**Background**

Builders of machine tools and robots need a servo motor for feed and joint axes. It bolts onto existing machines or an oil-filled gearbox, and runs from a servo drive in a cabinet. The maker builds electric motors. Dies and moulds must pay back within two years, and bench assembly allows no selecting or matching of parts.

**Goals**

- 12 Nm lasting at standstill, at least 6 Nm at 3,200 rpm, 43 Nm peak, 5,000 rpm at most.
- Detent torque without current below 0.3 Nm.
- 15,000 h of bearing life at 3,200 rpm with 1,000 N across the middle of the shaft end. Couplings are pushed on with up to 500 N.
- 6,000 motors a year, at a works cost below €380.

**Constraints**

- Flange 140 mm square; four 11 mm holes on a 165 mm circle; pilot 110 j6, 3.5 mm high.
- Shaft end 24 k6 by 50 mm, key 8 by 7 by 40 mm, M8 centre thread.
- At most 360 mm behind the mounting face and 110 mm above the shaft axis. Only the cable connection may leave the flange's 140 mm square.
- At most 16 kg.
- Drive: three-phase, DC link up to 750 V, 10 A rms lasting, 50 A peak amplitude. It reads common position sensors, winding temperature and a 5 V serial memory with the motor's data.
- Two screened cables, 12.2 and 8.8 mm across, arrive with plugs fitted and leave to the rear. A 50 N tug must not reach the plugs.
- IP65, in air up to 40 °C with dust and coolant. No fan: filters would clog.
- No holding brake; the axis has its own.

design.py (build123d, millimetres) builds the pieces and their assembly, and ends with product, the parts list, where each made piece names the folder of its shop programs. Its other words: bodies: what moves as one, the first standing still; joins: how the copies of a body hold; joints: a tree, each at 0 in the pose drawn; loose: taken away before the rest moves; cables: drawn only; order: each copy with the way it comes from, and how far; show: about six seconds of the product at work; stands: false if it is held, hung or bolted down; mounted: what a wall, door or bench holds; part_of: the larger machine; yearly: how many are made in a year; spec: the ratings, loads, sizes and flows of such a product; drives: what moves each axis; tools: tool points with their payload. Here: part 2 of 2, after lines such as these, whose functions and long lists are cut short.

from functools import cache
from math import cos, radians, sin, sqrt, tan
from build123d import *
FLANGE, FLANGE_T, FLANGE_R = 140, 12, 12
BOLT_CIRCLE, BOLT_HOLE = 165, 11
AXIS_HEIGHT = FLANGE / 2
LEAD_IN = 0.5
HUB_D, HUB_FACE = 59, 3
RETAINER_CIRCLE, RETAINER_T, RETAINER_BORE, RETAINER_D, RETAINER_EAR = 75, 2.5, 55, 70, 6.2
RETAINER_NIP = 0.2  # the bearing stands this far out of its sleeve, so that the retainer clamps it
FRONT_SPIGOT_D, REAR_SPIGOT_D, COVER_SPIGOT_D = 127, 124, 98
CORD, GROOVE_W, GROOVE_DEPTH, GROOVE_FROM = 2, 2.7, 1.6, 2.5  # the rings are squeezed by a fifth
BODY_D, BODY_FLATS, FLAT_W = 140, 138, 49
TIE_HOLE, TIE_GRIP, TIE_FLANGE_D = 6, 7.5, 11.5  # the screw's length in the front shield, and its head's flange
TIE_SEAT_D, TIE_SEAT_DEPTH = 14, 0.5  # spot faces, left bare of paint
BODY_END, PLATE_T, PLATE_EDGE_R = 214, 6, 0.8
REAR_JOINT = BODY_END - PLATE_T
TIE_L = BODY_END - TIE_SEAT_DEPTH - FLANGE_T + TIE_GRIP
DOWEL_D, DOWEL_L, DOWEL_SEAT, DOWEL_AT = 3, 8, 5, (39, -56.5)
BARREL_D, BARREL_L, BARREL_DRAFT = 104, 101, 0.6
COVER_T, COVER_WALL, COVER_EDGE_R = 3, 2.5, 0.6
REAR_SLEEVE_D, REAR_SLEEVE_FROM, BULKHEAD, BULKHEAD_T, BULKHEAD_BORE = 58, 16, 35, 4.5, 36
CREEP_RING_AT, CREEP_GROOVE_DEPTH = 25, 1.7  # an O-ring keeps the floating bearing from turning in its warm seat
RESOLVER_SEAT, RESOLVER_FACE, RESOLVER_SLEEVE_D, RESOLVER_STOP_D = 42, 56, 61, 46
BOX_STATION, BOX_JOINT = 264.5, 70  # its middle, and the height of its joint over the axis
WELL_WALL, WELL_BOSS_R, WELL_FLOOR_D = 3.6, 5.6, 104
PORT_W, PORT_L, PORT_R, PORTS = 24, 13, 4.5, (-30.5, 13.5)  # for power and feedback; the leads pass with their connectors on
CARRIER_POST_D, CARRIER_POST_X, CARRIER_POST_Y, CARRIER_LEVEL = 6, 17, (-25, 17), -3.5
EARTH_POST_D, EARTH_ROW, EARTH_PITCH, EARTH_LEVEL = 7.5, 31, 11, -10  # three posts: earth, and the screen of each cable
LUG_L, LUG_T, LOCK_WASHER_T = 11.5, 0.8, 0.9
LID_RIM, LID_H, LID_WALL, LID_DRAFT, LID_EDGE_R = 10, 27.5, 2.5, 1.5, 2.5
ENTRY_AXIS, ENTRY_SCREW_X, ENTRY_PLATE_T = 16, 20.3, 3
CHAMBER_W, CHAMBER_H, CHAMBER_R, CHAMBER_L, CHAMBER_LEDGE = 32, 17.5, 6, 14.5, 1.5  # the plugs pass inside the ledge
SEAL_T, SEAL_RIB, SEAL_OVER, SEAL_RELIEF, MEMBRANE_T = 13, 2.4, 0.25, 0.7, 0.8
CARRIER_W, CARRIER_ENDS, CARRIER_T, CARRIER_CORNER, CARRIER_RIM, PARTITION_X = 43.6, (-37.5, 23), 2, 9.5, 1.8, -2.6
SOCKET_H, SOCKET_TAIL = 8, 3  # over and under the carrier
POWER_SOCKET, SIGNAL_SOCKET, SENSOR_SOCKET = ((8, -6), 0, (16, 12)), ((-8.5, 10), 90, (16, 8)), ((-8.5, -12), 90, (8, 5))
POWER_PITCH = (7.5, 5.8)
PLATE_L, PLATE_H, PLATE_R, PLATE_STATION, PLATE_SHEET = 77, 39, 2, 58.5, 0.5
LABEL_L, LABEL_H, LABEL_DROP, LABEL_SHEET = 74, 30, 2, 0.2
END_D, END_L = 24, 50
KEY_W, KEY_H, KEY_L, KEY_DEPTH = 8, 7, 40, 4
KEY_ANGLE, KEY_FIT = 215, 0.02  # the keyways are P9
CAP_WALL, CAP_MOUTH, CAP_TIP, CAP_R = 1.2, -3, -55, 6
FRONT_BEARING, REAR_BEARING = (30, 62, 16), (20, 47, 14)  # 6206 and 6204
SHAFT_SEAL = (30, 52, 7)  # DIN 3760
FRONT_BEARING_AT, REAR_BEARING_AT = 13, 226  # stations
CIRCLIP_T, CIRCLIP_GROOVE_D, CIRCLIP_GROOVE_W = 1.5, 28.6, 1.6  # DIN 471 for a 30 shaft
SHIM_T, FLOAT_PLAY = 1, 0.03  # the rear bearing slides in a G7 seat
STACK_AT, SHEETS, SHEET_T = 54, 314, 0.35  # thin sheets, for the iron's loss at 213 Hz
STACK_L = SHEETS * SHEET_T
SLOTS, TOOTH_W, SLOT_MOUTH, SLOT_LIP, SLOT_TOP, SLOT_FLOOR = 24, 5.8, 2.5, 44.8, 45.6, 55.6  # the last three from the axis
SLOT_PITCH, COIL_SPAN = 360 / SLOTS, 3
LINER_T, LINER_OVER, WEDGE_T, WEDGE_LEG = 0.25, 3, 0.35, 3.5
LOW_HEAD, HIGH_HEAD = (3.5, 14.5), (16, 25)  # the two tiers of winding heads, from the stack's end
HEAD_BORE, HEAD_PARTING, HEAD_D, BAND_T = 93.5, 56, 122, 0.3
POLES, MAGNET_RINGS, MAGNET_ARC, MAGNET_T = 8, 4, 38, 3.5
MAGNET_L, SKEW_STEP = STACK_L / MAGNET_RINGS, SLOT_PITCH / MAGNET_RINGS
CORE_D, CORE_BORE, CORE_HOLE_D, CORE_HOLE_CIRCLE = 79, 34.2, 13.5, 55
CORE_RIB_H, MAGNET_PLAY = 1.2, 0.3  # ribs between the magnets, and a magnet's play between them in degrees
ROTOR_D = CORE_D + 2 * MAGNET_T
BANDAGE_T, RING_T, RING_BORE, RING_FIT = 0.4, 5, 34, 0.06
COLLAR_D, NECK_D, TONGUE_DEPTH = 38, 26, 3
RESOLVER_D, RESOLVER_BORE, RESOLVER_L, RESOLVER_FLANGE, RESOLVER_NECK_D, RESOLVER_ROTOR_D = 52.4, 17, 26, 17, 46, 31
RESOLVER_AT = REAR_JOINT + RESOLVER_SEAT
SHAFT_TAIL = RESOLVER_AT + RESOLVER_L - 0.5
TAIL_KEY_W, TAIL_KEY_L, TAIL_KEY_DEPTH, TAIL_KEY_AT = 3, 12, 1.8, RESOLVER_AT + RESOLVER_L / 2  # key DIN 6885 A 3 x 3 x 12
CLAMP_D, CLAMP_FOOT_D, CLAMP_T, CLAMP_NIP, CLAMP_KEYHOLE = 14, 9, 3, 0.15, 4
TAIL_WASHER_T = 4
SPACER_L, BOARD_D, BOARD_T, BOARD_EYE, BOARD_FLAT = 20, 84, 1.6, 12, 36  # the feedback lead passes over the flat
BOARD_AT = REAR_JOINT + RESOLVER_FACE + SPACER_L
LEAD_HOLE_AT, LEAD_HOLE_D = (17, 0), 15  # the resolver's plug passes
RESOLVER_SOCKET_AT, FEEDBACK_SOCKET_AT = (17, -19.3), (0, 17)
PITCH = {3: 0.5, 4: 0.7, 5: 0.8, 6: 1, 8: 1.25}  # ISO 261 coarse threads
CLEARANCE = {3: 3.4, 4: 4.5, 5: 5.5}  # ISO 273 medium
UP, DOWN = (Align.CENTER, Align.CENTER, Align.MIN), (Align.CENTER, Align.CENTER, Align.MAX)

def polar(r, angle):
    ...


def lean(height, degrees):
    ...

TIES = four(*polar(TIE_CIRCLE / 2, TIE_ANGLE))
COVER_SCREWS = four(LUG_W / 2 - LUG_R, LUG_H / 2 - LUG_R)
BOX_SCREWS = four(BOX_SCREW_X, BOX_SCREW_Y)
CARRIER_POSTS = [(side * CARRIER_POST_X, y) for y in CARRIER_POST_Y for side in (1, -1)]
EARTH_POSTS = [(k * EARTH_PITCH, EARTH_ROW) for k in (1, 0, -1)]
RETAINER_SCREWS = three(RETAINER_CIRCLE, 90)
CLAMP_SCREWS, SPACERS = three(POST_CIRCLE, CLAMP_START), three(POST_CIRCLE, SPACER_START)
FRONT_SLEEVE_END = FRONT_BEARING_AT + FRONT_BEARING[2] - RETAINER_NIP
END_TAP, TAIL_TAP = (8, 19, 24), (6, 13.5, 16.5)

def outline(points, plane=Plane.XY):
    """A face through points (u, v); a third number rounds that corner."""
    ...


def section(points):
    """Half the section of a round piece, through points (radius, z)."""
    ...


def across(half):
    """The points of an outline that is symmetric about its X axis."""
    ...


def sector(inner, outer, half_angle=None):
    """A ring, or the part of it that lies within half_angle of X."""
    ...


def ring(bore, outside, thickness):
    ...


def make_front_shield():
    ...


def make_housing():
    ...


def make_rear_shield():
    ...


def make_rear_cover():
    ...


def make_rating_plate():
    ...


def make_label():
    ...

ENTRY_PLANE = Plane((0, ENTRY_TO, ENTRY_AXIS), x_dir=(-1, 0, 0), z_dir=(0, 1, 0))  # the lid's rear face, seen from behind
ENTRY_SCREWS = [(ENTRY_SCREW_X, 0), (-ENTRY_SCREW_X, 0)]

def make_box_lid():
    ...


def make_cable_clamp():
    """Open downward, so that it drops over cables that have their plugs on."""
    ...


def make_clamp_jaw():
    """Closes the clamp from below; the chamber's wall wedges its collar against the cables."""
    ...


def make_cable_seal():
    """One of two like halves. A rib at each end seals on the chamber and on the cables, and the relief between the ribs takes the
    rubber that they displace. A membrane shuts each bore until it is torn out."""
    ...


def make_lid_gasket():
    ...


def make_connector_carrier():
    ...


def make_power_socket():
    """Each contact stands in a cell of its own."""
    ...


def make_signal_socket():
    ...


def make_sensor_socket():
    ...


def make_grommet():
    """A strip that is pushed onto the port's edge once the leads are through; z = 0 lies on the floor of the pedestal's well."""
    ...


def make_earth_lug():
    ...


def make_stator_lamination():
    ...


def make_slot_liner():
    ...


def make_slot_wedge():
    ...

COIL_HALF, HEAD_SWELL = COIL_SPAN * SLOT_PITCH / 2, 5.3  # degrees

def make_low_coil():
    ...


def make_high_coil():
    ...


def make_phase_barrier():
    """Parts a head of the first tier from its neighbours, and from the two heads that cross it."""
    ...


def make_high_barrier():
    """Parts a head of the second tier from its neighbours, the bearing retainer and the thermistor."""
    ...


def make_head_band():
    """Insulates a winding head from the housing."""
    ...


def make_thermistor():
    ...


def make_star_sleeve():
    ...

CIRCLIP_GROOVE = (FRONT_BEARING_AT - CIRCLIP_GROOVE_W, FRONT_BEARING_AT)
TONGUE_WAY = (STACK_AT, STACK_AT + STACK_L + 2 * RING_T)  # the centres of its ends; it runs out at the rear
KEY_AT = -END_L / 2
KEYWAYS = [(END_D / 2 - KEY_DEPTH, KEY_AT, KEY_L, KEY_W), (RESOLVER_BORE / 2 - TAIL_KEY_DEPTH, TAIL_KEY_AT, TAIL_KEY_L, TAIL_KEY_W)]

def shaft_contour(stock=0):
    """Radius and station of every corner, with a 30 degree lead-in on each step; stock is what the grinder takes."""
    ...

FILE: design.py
def make_shaft():
    """The keyways point along X."""
    with BuildPart() as shaft:
        revolve(section([(0, -END_L), *shaft_contour(), (0, SHAFT_TAIL)]), Axis.Z)
        with Locations((0, 0, CIRCLIP_GROOVE[0])):
            add(ring(CIRCLIP_GROOVE_D, COLLAR_D, CIRCLIP_GROOVE_W), mode=Mode.SUBTRACT)
        # tapped centre holes
        for (d, thread, depth), end, way in ((END_TAP, -END_L, 1), (TAIL_TAP, SHAFT_TAIL, -1)):
            core, mouth = (d - PITCH[d]) / 2, d / 2 + 1
            steps = [(0, 0), (mouth, 0), (d / 2, 1 / tan(radians(30))), (d / 2, thread), (core, thread), (core, depth), (0, depth + lean(core, 20))]
            revolve(section([(r, end + way * z) for r, z in steps]), Axis.Z, mode=Mode.SUBTRACT)
        for floor, station, length, width in KEYWAYS:
            with BuildSketch(Plane.YZ.offset(floor)):
                with Locations((0, station)):
                    SlotOverall(length, width - KEY_FIT, rotation=90)
            extrude(amount=KEY_H, mode=Mode.SUBTRACT)
        # keyway for the core rings' tongues, open to the rear
        with BuildSketch(Plane.YZ.offset(RING_BORE / 2 - TONGUE_DEPTH)):
            SlotCenterPoint((0, sum(TONGUE_WAY) / 2), (0, TONGUE_WAY[0]), KEY_W)
        extrude(amount=KEY_H, mode=Mode.SUBTRACT)
    return shaft.part


def parallel_key(width, height, length):
    with BuildPart() as key:
        with BuildSketch(Plane.YZ):
            SlotOverall(length, width, rotation=90)
        extrude(amount=height)
        chamfer(key.edges().filter_by(Plane.YZ), 0.04 * width)
    return key.part


def core(skew):
    """Sintered iron, for one ring of magnets, whose ribs set them at skew to the tongue; turned over, it gives the opposite skew.
    A hole under each pole lowers the inertia, and the tongue drives the shaft."""
    with BuildSketch() as rib:
        add(sector(CORE_D / 2 - 1, CORE_D / 2 + CORE_RIB_H, (360 / POLES - MAGNET_ARC - MAGNET_PLAY) / 2))
        fillet(rib.vertices(), 0.4)
    with BuildPart() as iron:
        with BuildSketch():
            Circle(CORE_D / 2)
            with PolarLocations(0, POLES, skew):
                add(rib.sketch)
            Circle(CORE_BORE / 2, mode=Mode.SUBTRACT)
            with Locations((RING_BORE / 2 + 0.3, 0)):
                RectangleRounded(2 * TONGUE_DEPTH, KEY_W - 0.15, 0.8)
            with PolarLocations(CORE_HOLE_CIRCLE / 2, POLES, skew + 180 / POLES):
                Circle(CORE_HOLE_D / 2, mode=Mode.SUBTRACT)
        extrude(amount=MAGNET_L)
    return iron.part


def make_core_ring():
    return core(SKEW_STEP / 2)


def make_end_core_ring():
    return core(3 * SKEW_STEP / 2)


def make_balance_ring():
    """z = 0 bears on the stack; the rotor is balanced by drilling the other face."""
    bore, rim = RING_BORE / 2, ROTOR_D / 2
    with BuildPart() as balance:
        revolve(section([
            (bore, LEAD_IN), (bore + LEAD_IN, 0), (rim - 0.3, 0), (rim, 0.3), (rim, RING_T - LEAD_IN), (rim - LEAD_IN, RING_T), (bore + LEAD_IN, RING_T), (bore, RING_T - LEAD_IN)]), Axis.Z)
    return balance.part


def make_magnet():
    with BuildPart() as magnet:
        extrude(sector(CORE_D / 2, ROTOR_D / 2, MAGNET_ARC / 2), MAGNET_L)
    return magnet.part


def make_bandage():
    return ring(ROTOR_D, ROTOR_D + 2 * BANDAGE_T, STACK_L + 2 * RING_T - 2)


def cap_outline(grow):
    """Round the shaft end and its key, which points along X."""
    r, top = END_D / 2 + grow, END_D / 2 + KEY_H - KEY_DEPTH + grow
    with BuildSketch() as hull:
        Circle(r)
        add(outline(across([(0, 1), polar(r - 0.02, 56), (top, KEY_W / 2 + 0.45 * grow + 0.2, grow + 0.6)])))
    return hull.sketch


def make_shaft_cap():
    """Shaped to the shaft end and its key, and a little tight on both; the mouth is at z = 0."""
    length, r = CAP_MOUTH - CAP_TIP, END_D / 2
    key_end = KEY_AT - KEY_L / 2 - CAP_MOUTH

    def room(grow, tip):
        with BuildPart() as solid:
            extrude(cap_outline(grow), -length)
            revolve(section([(0, 0), (r + 5 + grow, 0), (r + 5 + grow, key_end + 4), (r + grow, key_end - 1.5 - grow), (r + grow, tip, CAP_R - CAP_WALL + grow), (0, tip)]), Axis.Z, mode=Mode.INTERSECT)
        return solid.part

    with BuildPart() as cap:
        add(room(CAP_WALL, -length))
        with Locations((0, 0, 1.3 - length)):
            Sphere(2.2)
        add(room(-0.1, CAP_WALL + 0.3 - length), mode=Mode.SUBTRACT)
    return cap.part


# ---------------------------------------------------------------- bearings and seals
def races(bearing):
    """Radius of the ball circle, of a ball, and of the inner and the outer ring's shoulders."""
    bore, outside, _ = bearing
    middle, ball = (bore + outside) / 4, 0.15 * (outside - bore)
    return middle, ball, bore / 2 + 0.16 * (outside - bore), middle + 0.6 * ball


def inner_ring(bearing):
    bore, _, width = bearing
    middle, ball, shoulder, _ = races(bearing)
    with BuildPart() as inner:
        revolve(section([(bore / 2, 0, 1), (shoulder, 0), (shoulder, width), (bore / 2, width, 1)]), Axis.Z)
        with Locations((0, 0, width / 2)):
            Torus(middle, ball + 0.03, mode=Mode.SUBTRACT)
    return inner.part


def outer_ring(bearing):
    _, outside, width = bearing
    middle, ball, lip, shoulder = races(bearing)
    with BuildPart() as outer:
        revolve(section([
            (shoulder, 0), (outside / 2, 0, 1), (outside / 2, width, 1), (shoulder, width), (shoulder, width - 0.3), (lip + 0.1, width - 0.3), (lip + 0.1, width - 1.3),
            (shoulder, width - 1.3), (shoulder, 1.3), (lip + 0.1, 1.3), (lip + 0.1, 0.3), (shoulder, 0.3)]), Axis.Z)
        with Locations((0, 0, width / 2)):
            Torus(middle, ball)
    return outer.part


def make_bearing_retainer():
    with BuildPart() as retainer:
        with BuildSketch() as plate:
            Circle(RETAINER_D / 2)
            with Locations(*RETAINER_SCREWS):
                Circle(RETAINER_EAR)
            fillet([v for v in plate.vertices() if abs(Vector(v).length - RETAINER_D / 2) < 0.01 and abs(v.Y) > 1], 3)
            Circle(RETAINER_BORE / 2, mode=Mode.SUBTRACT)
            with Locations(*RETAINER_SCREWS):
                Circle(CLEARANCE[4] / 2, mode=Mode.SUBTRACT)
        extrude(amount=RETAINER_T)
    return retainer.part


def make_circlip():
    r = CIRCLIP_GROOVE_D / 2
    with BuildPart() as clip:
        with BuildSketch():
            with Locations((0, -0.8)):
                Circle(r + 2.7)
            with Locations((3.4, r + 2), (-3.4, r + 2)):
                Circle(2.6)
                Circle(1, mode=Mode.SUBTRACT)
            Circle(r, mode=Mode.SUBTRACT)
            with Locations((0, r + 2)):
                Rectangle(2, 8, mode=Mode.SUBTRACT)
        extrude(amount=CIRCLIP_T)
    return clip.part


SPRING_AT = REAR_BEARING_AT + REAR_BEARING[2] + SHIM_T
SPRING_FITTED, SPRING_FREE, SPRING_STRIP, SPRING_W, SPRING_WAVES = REAR_JOINT + BULKHEAD - SPRING_AT, 3.8, 0.46, 3.6, 4


def make_wave_spring():
    """At the fitted height."""
    rise, outer = (SPRING_FITTED - SPRING_STRIP) / 2, REAR_BEARING[1] / 2 - 0.4
    rims = [Edge.make_spline([Vector(*polar(r, a), rise * (1 + cos(radians(SPRING_WAVES * a)))) for a in range(0, 360, 9)], periodic=True) for r in (outer - SPRING_W, outer)]
    with BuildPart() as spring:
        add(Solid.extrude(Face.make_surface_from_curves(*rims), (0, 0, SPRING_STRIP)))
    return spring.part


def make_shaft_seal():
    """The open side, z = 0, looks outward."""
    bore, outside, width = SHAFT_SEAL
    lip, case = bore / 2, outside / 2
    with BuildPart() as seal:
        revolve(section([
            (case - 2.6, 0), (case - 0.3, 0), (case + 0.03, 0.4), (case + 0.03, width - 0.8), (case - 0.5, width), (lip + 0.6, width), (lip + 0.6, 4.2), (lip - 0.15, 2.2),
            (lip + 0.6, 1), (lip + 3.2, 1, 0.4), (lip + 3.2, 1.8), (lip + 2.3, 2.6), (lip + 2.6, width - 1.8), (case - 3, width - 1.8, 0.8)]), Axis.Z)
        # garter spring and the case's ribs
        with Locations((0, 0, 2.8)):
            Torus(lip + 2.8, 0.9)
        with Locations((0, 0, width - 2.2)), PolarLocations(case - 4.5, 16):
            Box(4.6, 0.6, 0.6, align=UP)
    return seal.part


def o_ring(bore):
    with BuildPart() as cord:
        Torus((bore + CORD) / 2, CORD / 2)
    return cord.part


# ---------------------------------------------------------------- feedback
def make_resolver_stator():
    flange, neck, bore = RESOLVER_D / 2 - 0.02, RESOLVER_NECK_D / 2, RESOLVER_ROTOR_D / 2 + 0.3
    with BuildPart() as stator:
        revolve(section([
            (bore, 0), (flange - 0.4, 0), (flange, 0.4), (flange, RESOLVER_FLANGE), (neck, RESOLVER_FLANGE), (neck, RESOLVER_L, 1), (bore, RESOLVER_L)]), Axis.Z)
    return stator.part


def make_resolver_rotor():
    bore, rim = RESOLVER_BORE / 2, RESOLVER_ROTOR_D / 2
    with BuildPart() as rotor:
        revolve(section([
            (bore, 0.4), (bore + 0.4, 0), (bore + 3, 0), (bore + 3, 1.5), (rim, 1.5), (rim, 9), (rim - 2, 9), (rim - 2, 13), (rim, 13), (rim, RESOLVER_L - 3), (bore + 3, RESOLVER_L - 3),
            (bore + 3, RESOLVER_L), (bore, RESOLVER_L)]), Axis.Z)
        with Locations((bore, 0)):
            Box(2 * (TAIL_KEY_W - TAIL_KEY_DEPTH + 0.2), TAIL_KEY_W + 0.02, RESOLVER_L, align=UP, mode=Mode.SUBTRACT)
    return rotor.part


CLAMP_DROP = RESOLVER_SEAT + RESOLVER_FLANGE - RESOLVER_FACE


def make_resolver_clamp():
    """A round cleat. Its lip, at z = 0, presses on the resolver's flange just before its foot meets the rib."""
    hole, foot, rim, sole = CLEARANCE[3] / 2, CLAMP_FOOT_D / 2, CLAMP_D / 2, CLAMP_NIP - CLAMP_DROP
    with BuildPart() as clamp:
        revolve(section([(hole, sole), (foot - 0.3, sole), (foot, sole + 0.3), (foot, 0), (rim - 0.3, 0), (rim, 0.3), (rim, CLAMP_T), (hole, CLAMP_T)]), Axis.Z)
    return clamp.part


def make_spacer():
    with BuildPart() as spacer:
        with BuildSketch():
            RegularPolygon(2.75, 6, major_radius=False)
        extrude(amount=SPACER_L)
        Cylinder(1.5, 6, align=DOWN)
        with Locations((0, 0, SPACER_L)):
            Cylinder(1.5, 8, align=DOWN, mode=Mode.SUBTRACT)
    return spacer.part


def make_memory_board():
    with BuildPart() as board:
        with BuildSketch():
            Circle(BOARD_D / 2)
            with Locations((0, BOARD_FLAT)):
                Rectangle(BOARD_D, BOARD_D, align=(Align.CENTER, Align.MIN), mode=Mode.SUBTRACT)
            Circle(BOARD_EYE / 2, mode=Mode.SUBTRACT)
            with Locations(LEAD_HOLE_AT):
                Circle(LEAD_HOLE_D / 2, mode=Mode.SUBTRACT)
            with Locations(*SPACERS):
                Circle(1.6, mode=Mode.SUBTRACT)
            # a key reaches the resolver's clamps while the board is plugged in
            with Locations(*CLAMP_SCREWS):
                Circle(CLAMP_KEYHOLE / 2, mode=Mode.SUBTRACT)
        extrude(amount=BOARD_T)
    return board.part


# Molex DuraClik, side entry, from the footprint's origin
HEADER_PITCH, HEADER_H, HEADER_BACK, HEADER_MOUTH, HEADER_DEPTH, PLUG_END, PLUG_GRIP = 2, 6.4, -4.4, 5, 6, 8.5, 0.04


def board_socket(poles):
    w = HEADER_PITCH * (poles + 2)
    with BuildPart() as socket:
        with Locations((0, (HEADER_BACK + HEADER_MOUTH) / 2)):
            Box(w, HEADER_MOUTH - HEADER_BACK, HEADER_H, align=UP)
        with Locations((0, HEADER_MOUTH, 0.7)):
            Box(w - 2.6, 2 * HEADER_DEPTH, HEADER_H - 2.6, align=UP, mode=Mode.SUBTRACT)
            Box(5.2, 2 * HEADER_DEPTH, HEADER_H - 1.4, align=UP, mode=Mode.SUBTRACT)
    return socket.part


def board_plug(poles):
    """With its latch on top, whose hook is left out"""
    w, tip = HEADER_PITCH * (poles + 2), HEADER_MOUTH - HEADER_DEPTH
    with BuildPart() as plug:
        with Locations((0, (tip + PLUG_END) / 2, 0.7)):
            Box(w - 2.6 + PLUG_GRIP, PLUG_END - tip, HEADER_H - 2.6, align=UP)
            Box(5, PLUG_END - tip, HEADER_H - 1.5, align=UP)
        with Locations((0, PLUG_END - 1, 0.7)):
            Box(5, 2, HEADER_H - 0.7, align=UP)
    return plug.part


# ---------------------------------------------------------------- screws: the origin is under the head
def socket_screw(d, length, head_d, head_h, key, dome=0):
    with BuildPart() as screw:
        tip = 0.12 * d
        revolve(section([(0, -length), (d / 2 - tip, -length), (d / 2, tip - length), (d / 2, 0), (head_d / 2, 0), (head_d / 2, head_h, dome or 0.1 * d), (0, head_h)]), Axis.Z)
        with BuildSketch(Plane.XY.offset(head_h)):
            RegularPolygon(key / 2, 6, major_radius=False)
        extrude(amount=-0.55 * head_h, mode=Mode.SUBTRACT)
    return screw.part


def make_tie_screw():
    with BuildPart() as screw:
        add(socket_screw(5, TIE_L, 8.5, 4, 3))
        revolve(section([(4, 0), (TIE_FLANGE_D / 2, 0), (TIE_FLANGE_D / 2, 1), (4, 1.6)]), Axis.Z)
    return screw.part


def pan_screw(d, length, head_d, head_h, point=0):
    with BuildPart() as screw:
        tip = [(0.3, -length), (d / 2, point - length)] if point else [(0.38 * d, -length), (d / 2, 0.12 * d - length)]
        revolve(section([(0, -length), *tip, (d / 2, 0), (head_d / 2, 0), (head_d / 2, head_h, 0.55 * head_h), (0, head_h)]), Axis.Z)
        with Locations((0, 0, head_h)), PolarLocations(0, 2, 0, 180):
            Box(0.5 * head_d, 0.2 * d, 0.6 * head_h, align=DOWN, mode=Mode.SUBTRACT)
    return screw.part


def dowel_pin(d, length):
    with BuildPart() as dowel:
        Cylinder(d / 2, length, align=UP)
        chamfer(dowel.edges().filter_by(GeomType.CIRCLE), 0.1 * d)
    return dowel.part


# ---------------------------------------------------------------- places
MOTOR = Plane((0, 0, AXIS_HEIGHT), x_dir=(-1, 0, 0), z_dir=(0, 1, 0)).location
BOX = Pos(0, BOX_STATION, AXIS_HEIGHT + BOX_JOINT)
ENTRY = BOX * ENTRY_PLANE.location
STACK_MIDDLE, STACK_END, COVER_AT = STACK_AT + STACK_L / 2, STACK_AT + STACK_L, REAR_JOINT + BARREL_L
GROOVE_MIDDLE = GROOVE_FROM + GROOVE_W / 2
HEAD_R, YOKE_R = (HEAD_BORE / 2 + HEAD_PARTING) / 2, (HEAD_PARTING + HEAD_D / 2) / 2 + LINER_T
COIL_PITCH, THERMISTOR_ANGLE = 2 * SLOT_PITCH, 35
BOARD_TOP, CARRIER_TOP, LUG_LEVEL = BOARD_AT + BOARD_T, CARRIER_LEVEL + CARRIER_T, EARTH_LEVEL + LOCK_WASHER_T


def at(station, angle=0, xy=(0, 0)):
    """On the motor's axis, or beside it at xy, and turned by angle."""
    return MOTOR * Pos(*xy, station) * Rot(0, 0, angle)


def magnet_places(first):
    """Every second pole of each ring; each ring is set on by a quarter of a slot pitch."""
    pole = 360 / POLES
    return [at(STACK_AT + row * MAGNET_L, KEY_ANGLE + (k + 0.5) * pole + (row - (MAGNET_RINGS - 1) / 2) * SKEW_STEP) for row in range(MAGNET_RINGS) for k in range(first, POLES, 2)]


def on_carrier(socket):
    place, turn, _ = socket
    return BOX * Pos(*place, CARRIER_TOP) * Rot(0, 0, turn)


OVER = Rot(180, 0, 0)
SLOT_PLACES = [at(STACK_MIDDLE, (k + 0.5) * SLOT_PITCH) for k in range(SLOTS)]
LOW_COILS = [2 * k * COIL_PITCH for k in range(SLOTS // 4)]
STACK_FACES = ((STACK_AT, OVER), (STACK_END, Location()))

if __name__ == "__main__":
    stator_sheet, core_ring, end_core_ring, liner, wedge = make_stator_lamination(), make_core_ring(), make_end_core_ring(), make_slot_liner(), make_slot_wedge()
    low_coil, high_coil, barrier, high_barrier, band = make_low_coil(), make_high_coil(), make_phase_barrier(), make_high_barrier(), make_head_band()
    grommet, cable_seal, lock_washer, earth_screw = make_grommet(), make_cable_seal(), ring(4.3, 8, LOCK_WASHER_T), pan_screw(4, 8, 8, 3.1)
    magnet, balance_ring, clamp, spacer, dowel = make_magnet(), make_balance_ring(), make_resolver_clamp(), make_spacer(), dowel_pin(DOWEL_D, DOWEL_L)
    tie_screw, lid_screw = make_tie_screw(), socket_screw(4, 20, 7, 3.1, 3, dome=0.9)
    retainer_screw, cover_screw, clamp_screw = socket_screw(4, 10, 7, 4, 3), socket_screw(4, 12, 7.6, 2.2, 2.5, dome=1.8), socket_screw(3, 12, 5.5, 3, 2.5)
    small_screw, entry_screw = pan_screw(3, 8, 5.6, 2.4), pan_screw(2.9, 13, 5.5, 2.4, point=2.3)
    assembly = Compound(children=[
        at(0) * make_front_shield(),  # Front shield-1
        at(FLANGE_T) * make_housing(),  # Housing-1
        at(REAR_JOINT) * make_rear_shield(),  # Rear shield-1
        at(COVER_AT) * make_rear_cover(),  # Rear cover-1
        *[at(station - DOWEL_L / 2, 0, DOWEL_AT) * dowel for station in (FLANGE_T, REAR_JOINT)],  # Dowel
        *[at(BODY_END - TIE_SEAT_DEPTH, 0, xy) * tie_screw for xy in TIES],  # Tie screw
        *[at(COVER_AT + COVER_T, 0, xy) * cover_screw for xy in COVER_SCREWS],  # Cover screw
        at(FLANGE_T + GROOVE_MIDDLE) * o_ring(FRONT_SPIGOT_D - 2 * GROOVE_DEPTH),  # Front O-ring-1
        at(REAR_JOINT - GROOVE_MIDDLE) * o_ring(REAR_SPIGOT_D - 2 * GROOVE_DEPTH),  # Rear O-ring-1
        at(COVER_AT - GROOVE_MIDDLE) * o_ring(COVER_SPIGOT_D - 2 * GROOVE_DEPTH),  # Cover O-ring-1
        at(REAR_JOINT + CREEP_RING_AT) * o_ring(REAR_BEARING[1]),  # Bearing O-ring-1
        *[at(STACK_AT + k * SHEET_T) * stator_sheet for k in range(SHEETS)],  # Stator lamination
        *[place * liner for place in SLOT_PLACES],  # Slot liner
        *[place * wedge for place in SLOT_PLACES],  # Slot wedge
        *[at(STACK_MIDDLE, angle) * low_coil for angle in LOW_COILS],  # Low coil
        *[at(STACK_MIDDLE, angle + COIL_PITCH) * high_coil for angle in LOW_COILS],  # High coil
        *[at(station, angle) * turn * barrier for station, turn in STACK_FACES for angle in LOW_COILS],  # Phase barrier
        *[at(station, angle + COIL_PITCH) * turn * high_barrier for station, turn in STACK_FACES for angle in LOW_COILS],  # High barrier
        *[at(station) * band for station in (STACK_AT - HIGH_HEAD[1] - 1, STACK_END + 1)],  # Head band
        at(STACK_END + HIGH_HEAD[1] + LINER_T, THERMISTOR_ANGLE, polar(HEAD_R, THERMISTOR_ANGLE)) * make_thermistor(),  # Thermistor-1
        at(STACK_END + LOW_HEAD[1] + LINER_T, 0, (YOKE_R, 0)) * make_star_sleeve(),  # Star sleeve-1
        at(0, KEY_ANGLE) * make_shaft(),  # Shaft-1
        at(KEY_AT, KEY_ANGLE, polar(END_D / 2 - KEY_DEPTH, KEY_ANGLE)) * parallel_key(KEY_W, KEY_H, KEY_L),  # Key-1
        at(CAP_MOUTH, KEY_ANGLE) * make_shaft_cap(),  # Shaft cap-1
        at(STACK_AT + MAGNET_L, KEY_ANGLE) * OVER * end_core_ring,  # End core ring-1
        at(STACK_MIDDLE, KEY_ANGLE) * OVER * core_ring,  # Core ring-1
        at(STACK_MIDDLE, KEY_ANGLE) * core_ring,  # Core ring-2
        at(STACK_END - MAGNET_L, KEY_ANGLE) * end_core_ring,  # End core ring-2
        at(STACK_AT) * OVER * balance_ring,  # Balance ring-1
        at(STACK_END) * balance_ring,  # Balance ring-2
        *[place * magnet for place in magnet_places(0)],  # North magnet
        *[place * magnet for place in magnet_places(1)],  # South magnet
        at(STACK_AT - RING_T + 1) * make_bandage(),  # Bandage-1
        at(FRONT_BEARING_AT) * inner_ring(FRONT_BEARING),  # Front bearing inner ring-1
        at(FRONT_BEARING_AT) * outer_ring(FRONT_BEARING),  # Front bearing outer ring-1
        at(REAR_BEARING_AT) * inner_ring(REAR_BEARING),  # Rear bearing inner ring-1
        at(REAR_BEARING_AT) * outer_ring(REAR_BEARING),  # Rear bearing outer ring-1
        at(FRONT_SLEEVE_END + RETAINER_NIP) * make_bearing_retainer(),  # Bearing retainer-1
        *[at(FRONT_SLEEVE_END + RETAINER_NIP + RETAINER_T, 0, xy) * retainer_screw for xy in RETAINER_SCREWS],  # Retainer screw
        at(FRONT_BEARING_AT - CIRCLIP_T) * make_circlip(),  # Circlip-1
        at(SPRING_AT - SHIM_T) * ring(REAR_BEARING[1] - 10, REAR_BEARING[1] - 0.2, SHIM_T),  # Shim-1
        at(SPRING_AT) * make_wave_spring(),  # Wave spring-1
        at(HUB_FACE) * make_shaft_seal(),  # Shaft seal-1
        at(RESOLVER_AT) * make_resolver_stator(),  # Resolver stator-1
        at(RESOLVER_AT, KEY_ANGLE) * make_resolver_rotor(),  # Resolver rotor-1
        at(TAIL_KEY_AT, KEY_ANGLE, polar(RESOLVER_BORE / 2 - TAIL_KEY_DEPTH, KEY_ANGLE)) * parallel_key(TAIL_KEY_W, TAIL_KEY_W, TAIL_KEY_L),  # Resolver key-1
        at(RESOLVER_AT + RESOLVER_L) * ring(6.6, 22, TAIL_WASHER_T),  # Resolver washer-1
        at(RESOLVER_AT + RESOLVER_L + TAIL_WASHER_T) * socket_screw(6, 16, 10, 6, 5),  # Resolver screw-1
        *[at(RESOLVER_AT + RESOLVER_FLANGE, 0, xy) * clamp for xy in CLAMP_SCREWS],  # Resolver clamp
        *[at(RESOLVER_AT + RESOLVER_FLANGE + CLAMP_T, 0, xy) * clamp_screw for xy in CLAMP_SCREWS],  # Clamp screw
        *[at(REAR_JOINT + RESOLVER_FACE, 0, xy) * spacer for xy in SPACERS],  # Spacer
        at(BOARD_AT) * make_memory_board(),  # Memory board-1
        *[at(BOARD_TOP, 0, xy) * small_screw for xy in SPACERS],  # Board screw
        at(BOARD_TOP, 0, RESOLVER_SOCKET_AT) * board_socket(6),  # Resolver socket-1
        at(BOARD_TOP, 0, RESOLVER_SOCKET_AT) * board_plug(6),  # Resolver plug-1
        at(BOARD_TOP, 0, FEEDBACK_SOCKET_AT) * board_socket(10),  # Feedback socket-1
        at(BOARD_TOP, 0, FEEDBACK_SOCKET_AT) * board_plug(10),  # Feedback plug-1
        *[BOX * Pos(0, port, WELL_FLOOR_D / 2 - BOX_JOINT) * grommet for port in PORTS],  # Grommet
        *[BOX * Pos(*xy, EARTH_LEVEL) * lock_washer for xy in EARTH_POSTS],  # Earth washer
        BOX * Pos(*EARTH_POSTS[0], LUG_LEVEL) * Rot(0, 0, 180) * make_earth_lug(),  # Earth lug-1
        BOX * Pos(*EARTH_POSTS[0], LUG_LEVEL + LUG_T) * earth_screw,  # Earth screw-1
        *[BOX * Pos(*xy, LUG_LEVEL) * earth_screw for xy in EARTH_POSTS[1:]],  # Screen screw
        BOX * Pos(0, 0, CARRIER_LEVEL) * make_connector_carrier(),  # Connector carrier-1
        *[BOX * Pos(*xy, CARRIER_TOP) * small_screw for xy in CARRIER_POSTS],  # Carrier screw
        on_carrier(POWER_SOCKET) * make_power_socket(),  # Power socket-1
        on_carrier(SIGNAL_SOCKET) * make_signal_socket(),  # Signal socket-1
        on_carrier(SENSOR_SOCKET) * make_sensor_socket(),  # Sensor socket-1
        BOX * make_lid_gasket(),  # Lid gasket-1
        BOX * make_box_lid(),  # Box lid-1
        *[BOX * Pos(*xy, LID_RIM) * lid_screw for xy in BOX_SCREWS],  # Lid screw
        *[ENTRY * Pos(0, 0, SEAL_T / 2 - CHAMBER_L) * turn * cable_seal for turn in (Location(), OVER)],  # Cable seal
        ENTRY * make_clamp_jaw(),  # Clamp jaw-1

        ENTRY * make_cable_clamp(),  # Cable clamp-1
        *[ENTRY * Pos(*xy, ENTRY_PLATE_T) * entry_screw for xy in ENTRY_SCREWS],  # Entry screw
        Plane((BODY_FLATS / 2, PLATE_STATION, AXIS_HEIGHT), x_dir=(0, 1, 0), z_dir=(1, 0, 0)).location * make_rating_plate(),  # Rating plate-1
        Plane((BODY_FLATS / 2 + PLATE_SHEET, PLATE_STATION, AXIS_HEIGHT - LABEL_DROP), x_dir=(0, 1, 0), z_dir=(1, 0, 0)).location * make_label(),  # Label-1
    ])


# ---------------------------------------------------------------- product
FRONT, REAR, ABOVE, BELOW, SIDE = [0, -1, 0], [0, 1, 0], [0, 0, 1], [0, 0, -1], [1, 0, 0]
KEY_SIDE = [-cos(radians(KEY_ANGLE)), 0, sin(radians(KEY_ANGLE))]
BLACK, BLACK_PLASTIC = "#34343a paint", "#2c2c30 plastic"
COILS, MAGNETS = SLOTS // 4, POLES * MAGNET_RINGS // 2


def copies(name, count):
    return [f"{name}-{k + 1}" for k in range(count)]


def made(folder, material, finish, **more):
    return {"folder": folder, "material": material, "finish": finish, **more}


def bought(name, material, finish, grams, **more):
    return {"bought": name, "material": material, "finish": finish, "grams": grams, **more}


def thread(male, d, start, end):
    return {"male": male, "d": d, "pitch": PITCH[d], "from": [0, 0, start], "to": [0, 0, end]}


def put(names, way, travel):
    return {"put": [names] if isinstance(names, str) else names, "from": way, "travel": travel}


def wound(names):
    return [{"put": [name], "in_place": "wound"} for name in names]


def on_motor(x, y, station, way):
    """A point of a lead and its direction, given like the round pieces."""
    return ["frame", [-x, station, AXIS_HEIGHT + y], [-way[0], way[2], way[1]]]


def round_head(r, angle, station, out, along, back):
    """The same in polar form: the direction is outward, round the axis and to the rear."""
    (ux, uy), (vx, vy) = polar(out, angle), polar(along, angle + 90)
    return on_motor(*polar(r, angle), station, (ux + vx, uy + vy, back))


def in_box(x, y, z, way):
    """The same, given like the pieces of the terminal box."""
    return ["frame", [x, BOX_STATION + y, AXIS_HEIGHT + BOX_JOINT + z], list(way)]


def s_bend(start, end):
    """Two like arcs in the box, between points at which a lead runs along Y."""
    (x, y, z), way = ((a + b) / 2 for a, b in zip(start, end)), 1 if end[1] > start[1] else -1
    run, rise = abs(end[1] - y), end[2] - z
    return [in_box(*start, (0, way, 0)), in_box(x, y, z, (0, way * (run ** 2 - rise ** 2), 2 * run * rise)), in_box(*end, (0, way, 0))]


def bends(corners, radius):
    """Where each bend of a lead begins and ends; it runs straight between corners that are given like the round pieces."""
    corners, points = [Vector(corner) for corner in corners], []
    for before, corner, after in zip(corners, corners[1:], corners[2:]):
        into, onward = (corner - before).normalized(), (after - corner).normalized()
        tangent = lean(radius, into.get_angle(onward) / 2)
        points += [on_motor(*(corner - into * tangent), tuple(into)), on_motor(*(corner + onward * tangent), tuple(onward))]
    return points


def port_lead(d, finish, angle, start, bow, x, pole):
    """From the rear winding head, through the front port at x, along the well's floor and up into its socket. Its spare length lets
    the socket be passed through the port while the rear shield stands open; it lies in a bow beside the bearing sleeve, out of the rotor's reach."""
    level, out, bend = SOCKET_BOTTOM - LEAD_BEND, PORTS[0] + PORT_RUN, pole[1] - LEAD_BEND
    slant = (pole[0] - x) / (LEAD_BEND + (bend - out) / 2)
    head, side, port, end = polar(HEAD_R, angle), polar(*bow), (-x, BOX_JOINT + level - PORT_RISE), BOX_STATION + PORTS[0] - PORT_RUN
    near, far = start + (end - start) / 4, end - (end - start) / 4
    spare = bends([(*head, start), (*head, near), (*side, near), (*side, far), (*port, far), (*port, end)], LEAD_BEND * d / LEAD_D)
    return {"d": d, "finish": finish, "through": [
        round_head(HEAD_R, angle, start, 0, 0, 1), *spare, *s_bend((x, PORTS[0] - PORT_RUN, level - PORT_RISE), (x, out, level)),
        in_box(pole[0] - slant * LEAD_BEND, bend, level, (slant, 1, 0)), in_box(*pole, SOCKET_BOTTOM, (0, 0, 1))]}


def power_pole(column, row):
    (x, y), (across_x, across_y) = POWER_SOCKET[0], POWER_PITCH
    return x + column * across_x / 2, y + row * across_y / 2


def link(k):
    """From the corner of coil k to the next coil of its phase. Where two links pass, they take different lanes."""
    start, end, low, high = k * COIL_PITCH + COIL_HALF, (k + 3) * COIL_PITCH - COIL_HALF, STACK_END + LOW_HEAD[1], STACK_END + HIGH_HEAD[0]
    side = HEAD_PARTING + 0.5
    down = [(side, start, high + 6.5, 0.5, 1, 0), (OUTER_LANE, start + 16, high + 6, 0, 1, -0.1), (OUTER_LANE, end, low, 0, 1, -0.5)]
    up = [(INNER_LANE, start, low, 0, 1, 0.5), (INNER_LANE, start + 16, high + 2, 0, 1, 0), (YOKE_R, end - 12, high + 2, 0, 1, 0), (side, end, high + 2, -0.4, 1, 0)]
    return {"d": SLEEVE_D, "finish": ("black plastic", "grey plastic", "#8a4b22 plastic")[k % 3], "through": [round_head(*point) for point in (down if k % 2 else up)]}


def star_lead(start, side, lane):
    """From the last coil of a phase to the star sleeve."""
    level = STACK_END + LOW_HEAD[1]
    return {"d": SLEEVE_D, "finish": "yellow plastic", "through": [
        round_head(lane, side * start, level, 0, -side, 0.4), round_head(lane, side * 6, level + 2, 0, -side, 0)]}


def earth_lead():
    """From the lug, under the carrier, up into the power socket."""
    (x, y), pole = EARTH_POSTS[0], power_pole(1, 1)
    return {"d": LEAD_D, "finish": "#9acd32 plastic", "through": [
        *s_bend((x, y - LUG_L, LUG_LEVEL + 1.8), (pole[0], pole[1] + LEAD_BEND, SOCKET_BOTTOM - LEAD_BEND)), in_box(*pole, SOCKET_BOTTOM, (0, 0, 1))]}


def resolver_lead():
    """Through the board's hole, and in a loop to its plug. The loop lets the resolver be turned half a pole pair either way, to its zero."""
    (x, y), (plug_x, plug_y), (out, along, high) = LEAD_HOLE_AT, RESOLVER_SOCKET_AT, RESOLVER_LOOP
    start, end, top = (x + 2.5, y, RESOLVER_AT + RESOLVER_L), (plug_x, plug_y + PLUG_END, LEAD_LEVEL), LEAD_LEVEL + high
    loop = bends([start, (x + out, y, top), (x + out, y + along, top), (plug_x, y + along, LEAD_LEVEL), end], LEAD_BEND)
    return {"d": 2.8, "finish": "red plastic", "through": [on_motor(*start, (0, 0, 1)), *loop, on_motor(*end, (0, -1, 0))]}


def feedback_lead():
    """From the board's plug, in a loop that lets it be pulled, over the board's flat and through the rear port, to the signal socket."""
    (x, y), (lane, place), bend = FEEDBACK_SOCKET_AT, SIGNAL_SOCKET[0], 13
    y, lane = y + PLUG_END, -lane
    return {"d": 3.6, "finish": "grey plastic", "through": [
        on_motor(x, y, LEAD_LEVEL, (0, 1, 0)), on_motor(x - bend, y + bend, LEAD_LEVEL + 2, (-1, 0, 0.2)), on_motor(x - 2 * bend, y, LEAD_LEVEL + 6, (0, -1, 0.15)),
        on_motor(lane / 2 - bend, y - bend - 4, LEAD_LEVEL + 8, (1, 0, 0)), on_motor(lane, y, LEAD_LEVEL + 6, (0, 1, -0.2)),
        on_motor(lane, BOARD_FLAT + 4, BOARD_AT + 1.5, (0, 1, -1.4)), on_motor(lane, BOX_JOINT + SOCKET_BOTTOM, BOX_STATION + place, (0, 1, 0))]}


stator_sheets, bands = copies("Stator lamination", SHEETS), copies("Head band", 2)
core_rings = ["End core ring-1", "Core ring-1", "Core ring-2", "End core ring-2"]
liners, wedges = copies("Slot liner", SLOTS), copies("Slot wedge", SLOTS)
low_wedges, high_wedges = ([wedge for k, wedge in enumerate(wedges) if k % 4 in slots] for slots in ((1, 2), (0, 3)))
low_coils, high_coils = copies("Low coil", COILS), copies("High coil", COILS)
barriers, high_barriers = copies("Phase barrier", 2 * COILS), copies("High barrier", 2 * COILS)
north, south = copies("North magnet", MAGNETS), copies("South magnet", MAGNETS)
magnet_rows = [north[k:k + POLES // 2] + south[k:k + POLES // 2] for k in range(0, MAGNETS, POLES // 2)]
sockets = ["Power socket-1", "Signal socket-1", "Sensor socket-1"]
HEAD_FACE, LEAD_LEVEL, SOCKET_BOTTOM = STACK_END + HIGH_HEAD[1], BOARD_TOP + HEADER_H / 2 - 0.6, CARRIER_LEVEL - SOCKET_TAIL
LEAD_D, LEAD_BEND, SLEEVE_D = 2.6, 8.4, 2.2
PORT_RUN, PORT_RISE = 8.5, 11.8  # a lead's S through the port: half its length, and its height
LEAD_BOWS = [(39, 143), (34, 120), (32, 50), (40, 22)]  # radius and angle to which each phase and the thermistor's lead bow out
RESOLVER_LOOP = (8, 24, 18)  # outward from the board's hole, along the board, and over the plug
INNER_LANE, OUTER_LANE = YOKE_R - 0.85, YOKE_R + 1.35
WINDING = "enamelled copper wire 3 x 0.85 in hand, class F, 17 turns, 750 V DC link, 9 A rms"
MAGNET = "arc magnet, sintered NdFeB N38UH, coated, 3.5 thick"
RESOLVER = "brushless frameless resolver (encoder), size 21, 7 V 10 kHz"
FRONT_UNIT = "deep groove ball bearing 6206-2RS, 30 x 62 x 16"

product = {
    "name": "Flange-mounted AC servo motor, 140 mm flange, 12 Nm",
    "yearly": 6000,
    "pieces": {
        "Front shield": made("front_shield", "aluminium A380", "aluminium"),
        "Housing": made("housing", "aluminium 6063-T6", BLACK, inside="aluminium"),
        "Rear shield": made("rear_shield", "aluminium A380", BLACK),
        "Rear cover": made("rear_cover", "aluminium A380", BLACK),
        "Stator lamination": made("stator_lamination", "electrical steel M235-35A", "steel"),
        "Core ring": made("core_ring", "sintered steel", "steel"),
        "End core ring": made("end_core_ring", "sintered steel", "steel"),
        "Shaft": made("shaft", "steel C45", "steel"),
        "Balance ring": made("balance_ring", "brass C360", "brass"),
        "Bearing retainer": made("bearing_retainer", "structural steel S355", "zinc steel"),
        "Resolver clamp": made("resolver_clamp", "free-cutting steel 11SMnPb30", "zinc steel"),
        "Memory board": made("memory_board", "FR4", "green"),
        "Connector carrier": made("connector_carrier", "PA6-GF30 V0", "grey plastic"),
        "Box lid": made("box_lid", "PA6-GF30 V0", BLACK_PLASTIC),
        "Cable clamp": made("cable_clamp", "PA6-GF30 V0", BLACK_PLASTIC),
        "Clamp jaw": made("clamp_jaw", "PA6-GF30 V0", BLACK_PLASTIC),
        "Cable seal": made("cable_seal", "rubber NBR", "black rubber"),
        "Lid gasket": made("lid_gasket", "rubber NBR", "black rubber"),
        "Shaft cap": made("shaft_cap", "TPE", "#dc1f1f plastic"),
        "Rating plate": made("rating_plate", "aluminium 1050-H14", BLACK),
        "Label": made("label", "PET", "white plastic"),
        # the maker winds the coils from bought wire; each is drawn as one solid
        "Low coil": bought("stator winding of " + WINDING, "copper", "copper", 96),
        "High coil": bought("stator winding, second tier, of " + WINDING, "copper", "copper", 102),
        "Slot liner": bought("creased slot liner, aramid and polyester laminate 0.25, class F", "aramid paper", "#efe6c8 plastic", 0.8),
        "Slot wedge": bought("formed slot wedge, aramid and polyester laminate 0.35, class F", "aramid paper", "#d9c98f plastic", 0.6),
        "Phase barrier": bought("phase insulation, aramid paper 0.25", "aramid paper", "#efe6c8 plastic", 0.5),
        "High barrier": bought("phase insulation, second tier, aramid paper 0.25", "aramid paper", "#efe6c8 plastic", 0.4),
        "Head band": bought("aramid insulating tape 25 x 0.3, class F", "aramid paper", "#efe6c8 plastic", 3),  # laced on with cord, which is left out
        "Thermistor": bought("NTC thermistor 10 k, 200 C, head and leads double-sleeved as reinforced insulation to IEC 61800-5-1, tested at 4 kV", "glass fabric", "blue plastic", 0.5),
        "Star sleeve": bought("insulated crimp sleeve 6 mm2, 32 A", "copper", "yellow plastic", 1),
        # the magnets are glued in unmagnetised, and the banded rotor is magnetised as a whole
        "North magnet": bought(MAGNET + ", north outward", "NdFeB", "nickel", 19.8),
        "South magnet": bought(MAGNET + ", south outward", "NdFeB", "nickel", 19.8),
        "Bandage": bought("aramid banding tape in epoxy, wound 0.4 thick", "aramid fibre", "#c9a83c plastic", 18),
        "Key": bought("parallel key DIN 6885 A 8 x 7 x 40", "steel C45", "steel", 17),
        "Front bearing inner ring": bought(FRONT_UNIT, "bearing steel 100Cr6", "steel", 60),
        "Front bearing outer ring": bought(FRONT_UNIT, "bearing steel 100Cr6", "steel", 140),
        "Rear bearing inner ring": {"bought": "BEARING 6204"},
        "Rear bearing outer ring": {"bought": "BEARING 6204"},
        "Circlip": bought("circlip DIN 471 30 x 1.5", "spring steel", "blackened steel", 3.3, flexible=True),
        "Shim": bought("shim ring DIN 988 37 x 47 x 1", "spring steel", "steel", 5),
        "Wave spring": bought(f"wave spring washer for a 47 bearing, free height {SPRING_FREE}, 130 N at {SPRING_FITTED}", "spring steel", "blackened steel", 1.8, flexible=True),
        "Shaft seal": bought("radial shaft seal DIN 3760 A 30 x 52 x 7, FKM", "rubber FKM", "#5a3632 rubber", 17),  # its rubber case is 0.3 over size until it is pressed in
        # all O-rings go in greased; those on the spigots are stretched by 1.5 to 2 per cent, and are drawn so
        "Front O-ring": {"bought": "ORING 122x2", "material": "rubber FKM"},
        "Rear O-ring": {"bought": "ORING 119x2", "material": "rubber FKM"},
        "Cover O-ring": {"bought": "ORING 93x2", "material": "rubber FKM"},
        "Bearing O-ring": {"bought": "ORING 47x2", "material": "rubber FKM"},
        "Resolver stator": bought(RESOLVER, "steel", "steel", 170),
        "Resolver rotor": bought(RESOLVER, "steel", "steel", 70),
        "Resolver key": bought("parallel key DIN 6885 A 3 x 3 x 12", "steel C45", "steel", 0.8),
        "Resolver washer": bought("hardened washer 6.6 x 22 x 4", "steel C45", "blackened steel", 11),
        "Resolver screw": {"bought": "ISO4762 M6x16"},
        "Clamp screw": {"bought": "ISO4762 M3x12"},
        "Spacer": bought("hexagon spacer M3 x 20, male and female", "brass", "nickel", 4, threads=[thread(True, 3, 0, -6), thread(False, 3, SPACER_L, SPACER_L - 8)]),
        "Board screw": {"bought": "ISO7045 M3x8"},
        "Resolver socket": bought("keyed board socket Molex DuraClik 502352, 6 poles, 3 A, 125 C", "PA6-GF30 V0", "white plastic", 0.8),
        "Resolver plug": bought("keyed latching plug Molex DuraClik ISL 560123, 6 poles, 3 A, 125 C", "PBT-GF30 V0", "white plastic", 0.6),
        "Feedback socket": bought("keyed board socket Molex DuraClik 502352, 10 poles, 3 A, 125 C", "PA6-GF30 V0", "white plastic", 1.2),
        "Feedback plug": bought("keyed latching plug Molex DuraClik ISL 560123, 10 poles, 3 A, 125 C", "PBT-GF30 V0", "white plastic", 0.9),
        "Power socket": bought("keyed snap-in panel connector, 4 shrouded poles (U, V, W, earth), 750 V, 23 A, 60 A for 1 s, 125 C", "PA6-GF30 V0", "green plastic", 5),
        "Signal socket": bought("keyed snap-in panel connector, 10 poles, 50 V, 2 A, 125 C", "PA6-GF30 V0", "black plastic", 3),
        "Sensor socket": bought("keyed snap-in panel connector, 2 poles, 50 V, 2 A, 125 C", "PA6-GF30 V0", "blue plastic", 0.8),
        "Grommet": bought("flexible grommet strip for a 4 wall, 66 long", "silicone", "black rubber", 0.7),
        "Earth lug": bought("earth ring terminal M4, 1.5 mm2", "copper", "tin", 0.8),
        "Earth washer": bought("serrated lock washer DIN 6798 A 4.3", "spring steel", "zinc steel", 0.2),
        "Earth screw": {"bought": "ISO7045 M4x8"},
        "Screen screw": {"bought": "ISO7045 M4x8"},
        "Carrier screw": {"bought": "ISO7045 M3x8"},
        "Lid screw": bought("cheese head screw ISO 14580 M4 x 20, 8.8, black zinc", "steel", "blackened steel", 2.6, threads=[thread(True, 4, 0, -20)]),
        "Entry screw": {"bought": "TAPPING 2.9x13"},
        "Tie screw": bought(f"motor through bolt M5 x {TIE_L:g}, length within 0.2, with a low flanged socket head, 10.9, black zinc flake", "steel", "blackened steel", 33, threads=[thread(True, 5, 22 - TIE_L, -TIE_L)]),
        "Cover screw": {"bought": "ISO7380 M4x12", "finish": "blackened steel"},
        "Retainer screw": {"bought": "ISO4762 M4x10"},
        "Dowel": {"bought": "ISO2338 3x8"},
    },
    "bodies": {
        "frame": ["Front shield-1", "Housing-1", "Rear shield-1"],
        "rotor": ["Shaft-1", "Key-1", *core_rings, *copies("Balance ring", 2), *north, *south, "Bandage-1", "Front bearing inner ring-1", "Rear bearing inner ring-1",
                  "Circlip-1", "Resolver rotor-1", "Resolver key-1", "Resolver washer-1", "Resolver screw-1"],
        "cap": ["Shaft cap-1"],
    },
    # Every metric screw and spacer but the earth and screen screws has a locking patch on its thread; the threads hold them, so no join is listed
    # Tightening: tie screws 3.5 Nm (3.5 kN cold; 7.9 kN at 100 K, which is 100 MPa under the head), retainer 1.5 Nm, resolver 4 Nm, its clamps 0.6 Nm, lid 0.6 Nm.
    "joins": [
        # the sheets are bonded by their baking varnish, and the heated housing is shrunk over them
        *[[a, b, "glue"] for a, b in zip(stator_sheets, stator_sheets[1:])],
        *[[sheet, "Housing-1", "press"] for sheet in stator_sheets],
        # impregnating resin bonds all that touches in the stator; one neighbour or a few are listed for each piece
        *[[liner, stator_sheets[SHEETS // 2], "glue"] for liner in liners],
        *[[coil, liners[slot % SLOTS], "glue"] for k in range(COILS) for coil, slot in ((low_coils[k], 4 * k - 2), (low_coils[k], 4 * k + 1), (high_coils[k], 4 * k), (high_coils[k], 4 * k + 3))],
        *[[wedge, low_coils[(k + 2) // 4 % COILS] if k % 4 in (1, 2) else high_coils[k // 4], "glue"] for k, wedge in enumerate(wedges)],
        *[[barrier, low_coils[k % COILS], "glue"] for k, barrier in enumerate(barriers)],
        *[[barrier, high_coils[k % COILS], "glue"] for k, barrier in enumerate(high_barriers)],
        *[[bands[k // COILS], barrier, "glue"] for k, barrier in enumerate(barriers)],
        ["Thermistor-1", high_barriers[COILS], "glue"], ["Star sleeve-1", barriers[COILS], "glue"],
        # rotor: epoxy under the cores and magnets, and in the bandage
        *[[iron, "Shaft-1", "glue"] for iron in core_rings],
        *[[magnet, iron, "glue"] for iron, names in zip(core_rings, magnet_rows) for magnet in names],
        *[["Bandage-1", name, "glue"] for name in north + south + copies("Balance ring", 2)],
        ["Balance ring-1", "Shaft-1", "press"], ["Balance ring-2", "Shaft-1", "press"], ["Key-1", "Shaft-1", "press"], ["Resolver key-1", "Shaft-1", "press"],
        ["Front bearing inner ring-1", "Shaft-1", "press"], ["Rear bearing inner ring-1", "Shaft-1", "press"], ["Circlip-1", "Shaft-1", "snap"],
        ["Resolver screw-1", "Shaft-1", "glue"],  # liquid thread locker as well, for the shaft turns both ways
        # frame and box
        ["Shaft seal-1", "Front shield-1", "press"], ["Dowel-1", "Housing-1", "press"], ["Dowel-2", "Housing-1", "press"],
        ["Resolver socket-1", "Memory board-1", "solder"], ["Feedback socket-1", "Memory board-1", "solder"],
        ["Resolver plug-1", "Resolver socket-1", "press"], ["Feedback plug-1", "Feedback socket-1", "press"],  # pushed in by hand, held by their contacts and a latch
        *[[socket, "Connector carrier-1", "snap"] for socket in sockets],
        ["Lid gasket-1", "Box lid-1", "glue"],  # its back is self-adhesive, so that it stays in the lid's rebate
        ["Rating plate-1", "Housing-1", "glue"], ["Label-1", "Rating plate-1", "glue"],
    ],
    "joints": [
        {"name": "shaft", "type": "hinge", "on": "frame", "moves": "rotor", "at": [0, FRONT_BEARING_AT + FRONT_BEARING[2] / 2, AXIS_HEIGHT], "axis": FRONT},
        {"name": "transport cap", "type": "slide", "on": "rotor", "moves": "cap", "at": [0, CAP_MOUTH, AXIS_HEIGHT], "axis": FRONT, "range": [0, END_L + 10], "loose": True},
    ],
    # 68 turns a phase and 2.5 mWb a pole give 1.0 Nm for each ampere of amplitude; 5,000 rpm at most
    # 12 Nm is the lasting torque at standstill, with the housing 60 K over its surroundings. The iron's loss and friction
    # lower it at the rated 3,200 rpm, where a heat run must still show 6 Nm; higher speeds are for short moves only.
    "drives": [{"joint": "shaft", "by": ["Low coil-1", "North magnet-1"], "rated": 12, "peak": 43, "speed": 5000 * 6, "brake": False}],
    "tools": [{"on": "Shaft-1", "at": [0, KEY_AT, AXIS_HEIGHT], "payload_kg": 100}],
    # Supply rails, all from the servo drive in its cabinet, which fuses them and limits the current, and whose stop circuit brakes the motor and then cuts the power stage:
    #   U, V, W: inverter on a DC link of up to 750 V; 9 A rms at 12 Nm, 50 A of amplitude for 0.4 s; power socket, three 1.5 mm2 leads, winding in star.
    #   Earth: power socket, 1.5 mm2 lead, ring lug on a bare post of the rear shield.
    #   Screens: each cable's screen ends in a ring lug under its own screw, on a bare post beside the earth's.
    #   Thermistor: measuring input, 5 V, 1 mA; sensor socket, 12 from the nearest phase behind a partition, sleeved twin lead. The drive trips at 155 C.
    #   Resolver: excitation 7 V at 10 kHz, 50 mA, with sine and cosine back; signal socket, ten-core lead, memory board, six-core lead.
    #   Memory: 5 V, 5 mA, clock and data; signal socket, ten-core lead, memory board.
    "cables": [
        port_lead(LEAD_D, "#8a4b22 plastic", 125, HEAD_FACE, LEAD_BOWS[0], 8.6, power_pole(1, -1)),
        port_lead(LEAD_D, "black plastic", 88, HEAD_FACE, LEAD_BOWS[1], 4.25, power_pole(-1, -1)),
        port_lead(LEAD_D, "grey plastic", 55, HEAD_FACE, LEAD_BOWS[2], 0.3, power_pole(-1, 1)),
        port_lead(SLEEVE_D, "blue plastic", THERMISTOR_ANGLE, HEAD_FACE + LINER_T + 2.5, LEAD_BOWS[3], -8.5, SENSOR_SOCKET[0]),
        *[link(first + 3 * step) for first in (1, 3, 5) for step in range(3)],
        star_lead(45, 1, INNER_LANE), star_lead(20, 1, OUTER_LANE), star_lead(45, -1, INNER_LANE),
        earth_lead(),
        resolver_lead(),
        feedback_lead(),
    ],
    # liners and magnets go in one at a time, though several share a step; each tier's wedges are drawn in with its coils, in one stroke
    # the housing goes on at 170 C, with 0.2 of play
    # the three sockets come crimped to their leads; these pass the ports before the grommet strips go on
    "order": [
        {"group": "stator", "steps": [
            {"put": stator_sheets[:1]}, *[put(sheet, REAR, 5) for sheet in stator_sheets[1:]],
            put(liners, REAR, STACK_L + 10),
            put(low_wedges, REAR, STACK_L + 10), *wound(low_coils), put(barriers[:COILS], FRONT, 15), put(barriers[COILS:], REAR, 15),
            put(high_wedges, REAR, STACK_L + 25), *wound(high_coils), put(high_barriers[:COILS], FRONT, 15), put(high_barriers[COILS:], REAR, 15),
            put("Thermistor-1", REAR, 10), put("Star sleeve-1", REAR, 20), *wound(bands)]},
        {"group": "rotor", "steps": [
            {"put": ["Shaft-1"]}, put("Balance ring-1", REAR, 235),
            *[put(names, REAR, 230 - row * MAGNET_L) for row, iron in enumerate(core_rings) for names in (iron, magnet_rows[row])],
            put("Balance ring-2", REAR, 120), *wound(["Bandage-1"]),
            put(["Rear bearing inner ring-1", "Rear bearing outer ring-1"], REAR, 55), put("Resolver key-1", KEY_SIDE, 5)]},
        {"group": "drive end", "steps": [
            {"put": ["Front shield-1"]}, put(["Front bearing inner ring-1", "Front bearing outer ring-1"], REAR, 25), put("Bearing retainer-1", REAR, 10),
            put(copies("Retainer screw", 3), REAR, 15), put("Front O-ring-1", REAR, 25), put("@rotor", REAR, 95), put("Circlip-1", FRONT, 70)]},
        {"group": "rear end", "steps": [{"put": ["Rear shield-1"]}, put("Rear O-ring-1", FRONT, 45), put("Wave spring-1", FRONT, 75), put("Shim-1", FRONT, 75), put("Bearing O-ring-1", FRONT, 65)]},
        {"group": "board", "steps": [{"put": ["Memory board-1"]}, put(["Resolver socket-1", "Feedback socket-1"], REAR, 10)]},
        {"group": "carrier", "steps": [{"put": ["Connector carrier-1"]}, put(sockets, BELOW, 15)]},
        {"group": "cover", "steps": [{"put": ["Rear cover-1"]}, put("Cover O-ring-1", FRONT, 12)]},
        {"group": "seal", "steps": [{"put": ["Cable seal-2"]}, put("Cable seal-1", ABOVE, 5)]},
        {"group": "lid", "steps": [
            {"put": ["Box lid-1"]}, put("Lid gasket-1", BELOW, 10), put("@seal", REAR, 20), put("Clamp jaw-1", REAR, 10), put("Cable clamp-1", REAR, 10), put(copies("Entry screw", 2), REAR, 20)]},
        {"put": ["@stator"]}, put("Housing-1", REAR, 185), put("Dowel-1", FRONT, 10), put("Dowel-2", REAR, 10),
        put("@drive end", FRONT, 275), put("@rear end", REAR, 110), put(copies("Tie screw", 4), REAR, TIE_L + 5), put("Shaft seal-1", FRONT, 65),
        put(["Resolver stator-1", "Resolver rotor-1"], REAR, 65), put("Resolver washer-1", REAR, 40), put("Resolver screw-1", REAR, 50),
        put(copies("Resolver clamp", 3), REAR, 50), put(copies("Clamp screw", 3), REAR, 55), put(copies("Spacer", 3), REAR, 55),
        put("@board", REAR, 30), put(copies("Board screw", 3), REAR, 35),
        {"put": ["Resolver plug-1"], "path": [[0, 0, 7], [0, 30, 0]]}, {"put": ["Feedback plug-1"], "path": [[0, 0, 7], [0, 30, 0]]},
        put(copies("Grommet", 2), ABOVE, 30), put(copies("Earth washer", 3), ABOVE, 20), put("Earth lug-1", ABOVE, 20), put("Earth screw-1", ABOVE, 25),
        put(copies("Screen screw", 2), ABOVE, 25), put("@carrier", ABOVE, 20), put(copies("Carrier screw", 4), ABOVE, 20),
        put("@cover", REAR, 15), put(copies("Cover screw", 4), REAR, 15),
        put("@lid", ABOVE, 15), put(copies("Lid screw", 4), ABOVE, 40),
        put("Rating plate-1", SIDE, 10), put("Label-1", SIDE, 10),
        put("Key-1", KEY_SIDE, 10), put("Shaft cap-1", FRONT, END_L + 5),
    ],
    "show": [{"move": {"transport cap": END_L + 10}, "seconds": 1}, {"move": {"shaft": 90}, "seconds": 0.6}, {"move": {"shaft": 180}, "seconds": 0.6},
             {"move": {"shaft": -180}, "seconds": 1}, {"move": {"shaft": 1080}, "seconds": 3, "steady": True}],
    "stands": False, "mounted": ["Front shield-1"], "part_of": "machine tool or robot axis",
    "spec": {"size": [FLANGE, None, None], "grams": 14000, "ip": 65, "volts": 750, "mates": [["Front shield-1", f"PCD {BOLT_CIRCLE}"]],
             "loads": [{"on": "Shaft-1", "newtons": 1000, "way": [0, 0, -1], "at": [0, KEY_AT, AXIS_HEIGHT]}, {"joint": "shaft", "newton_metres": 43}]},
}
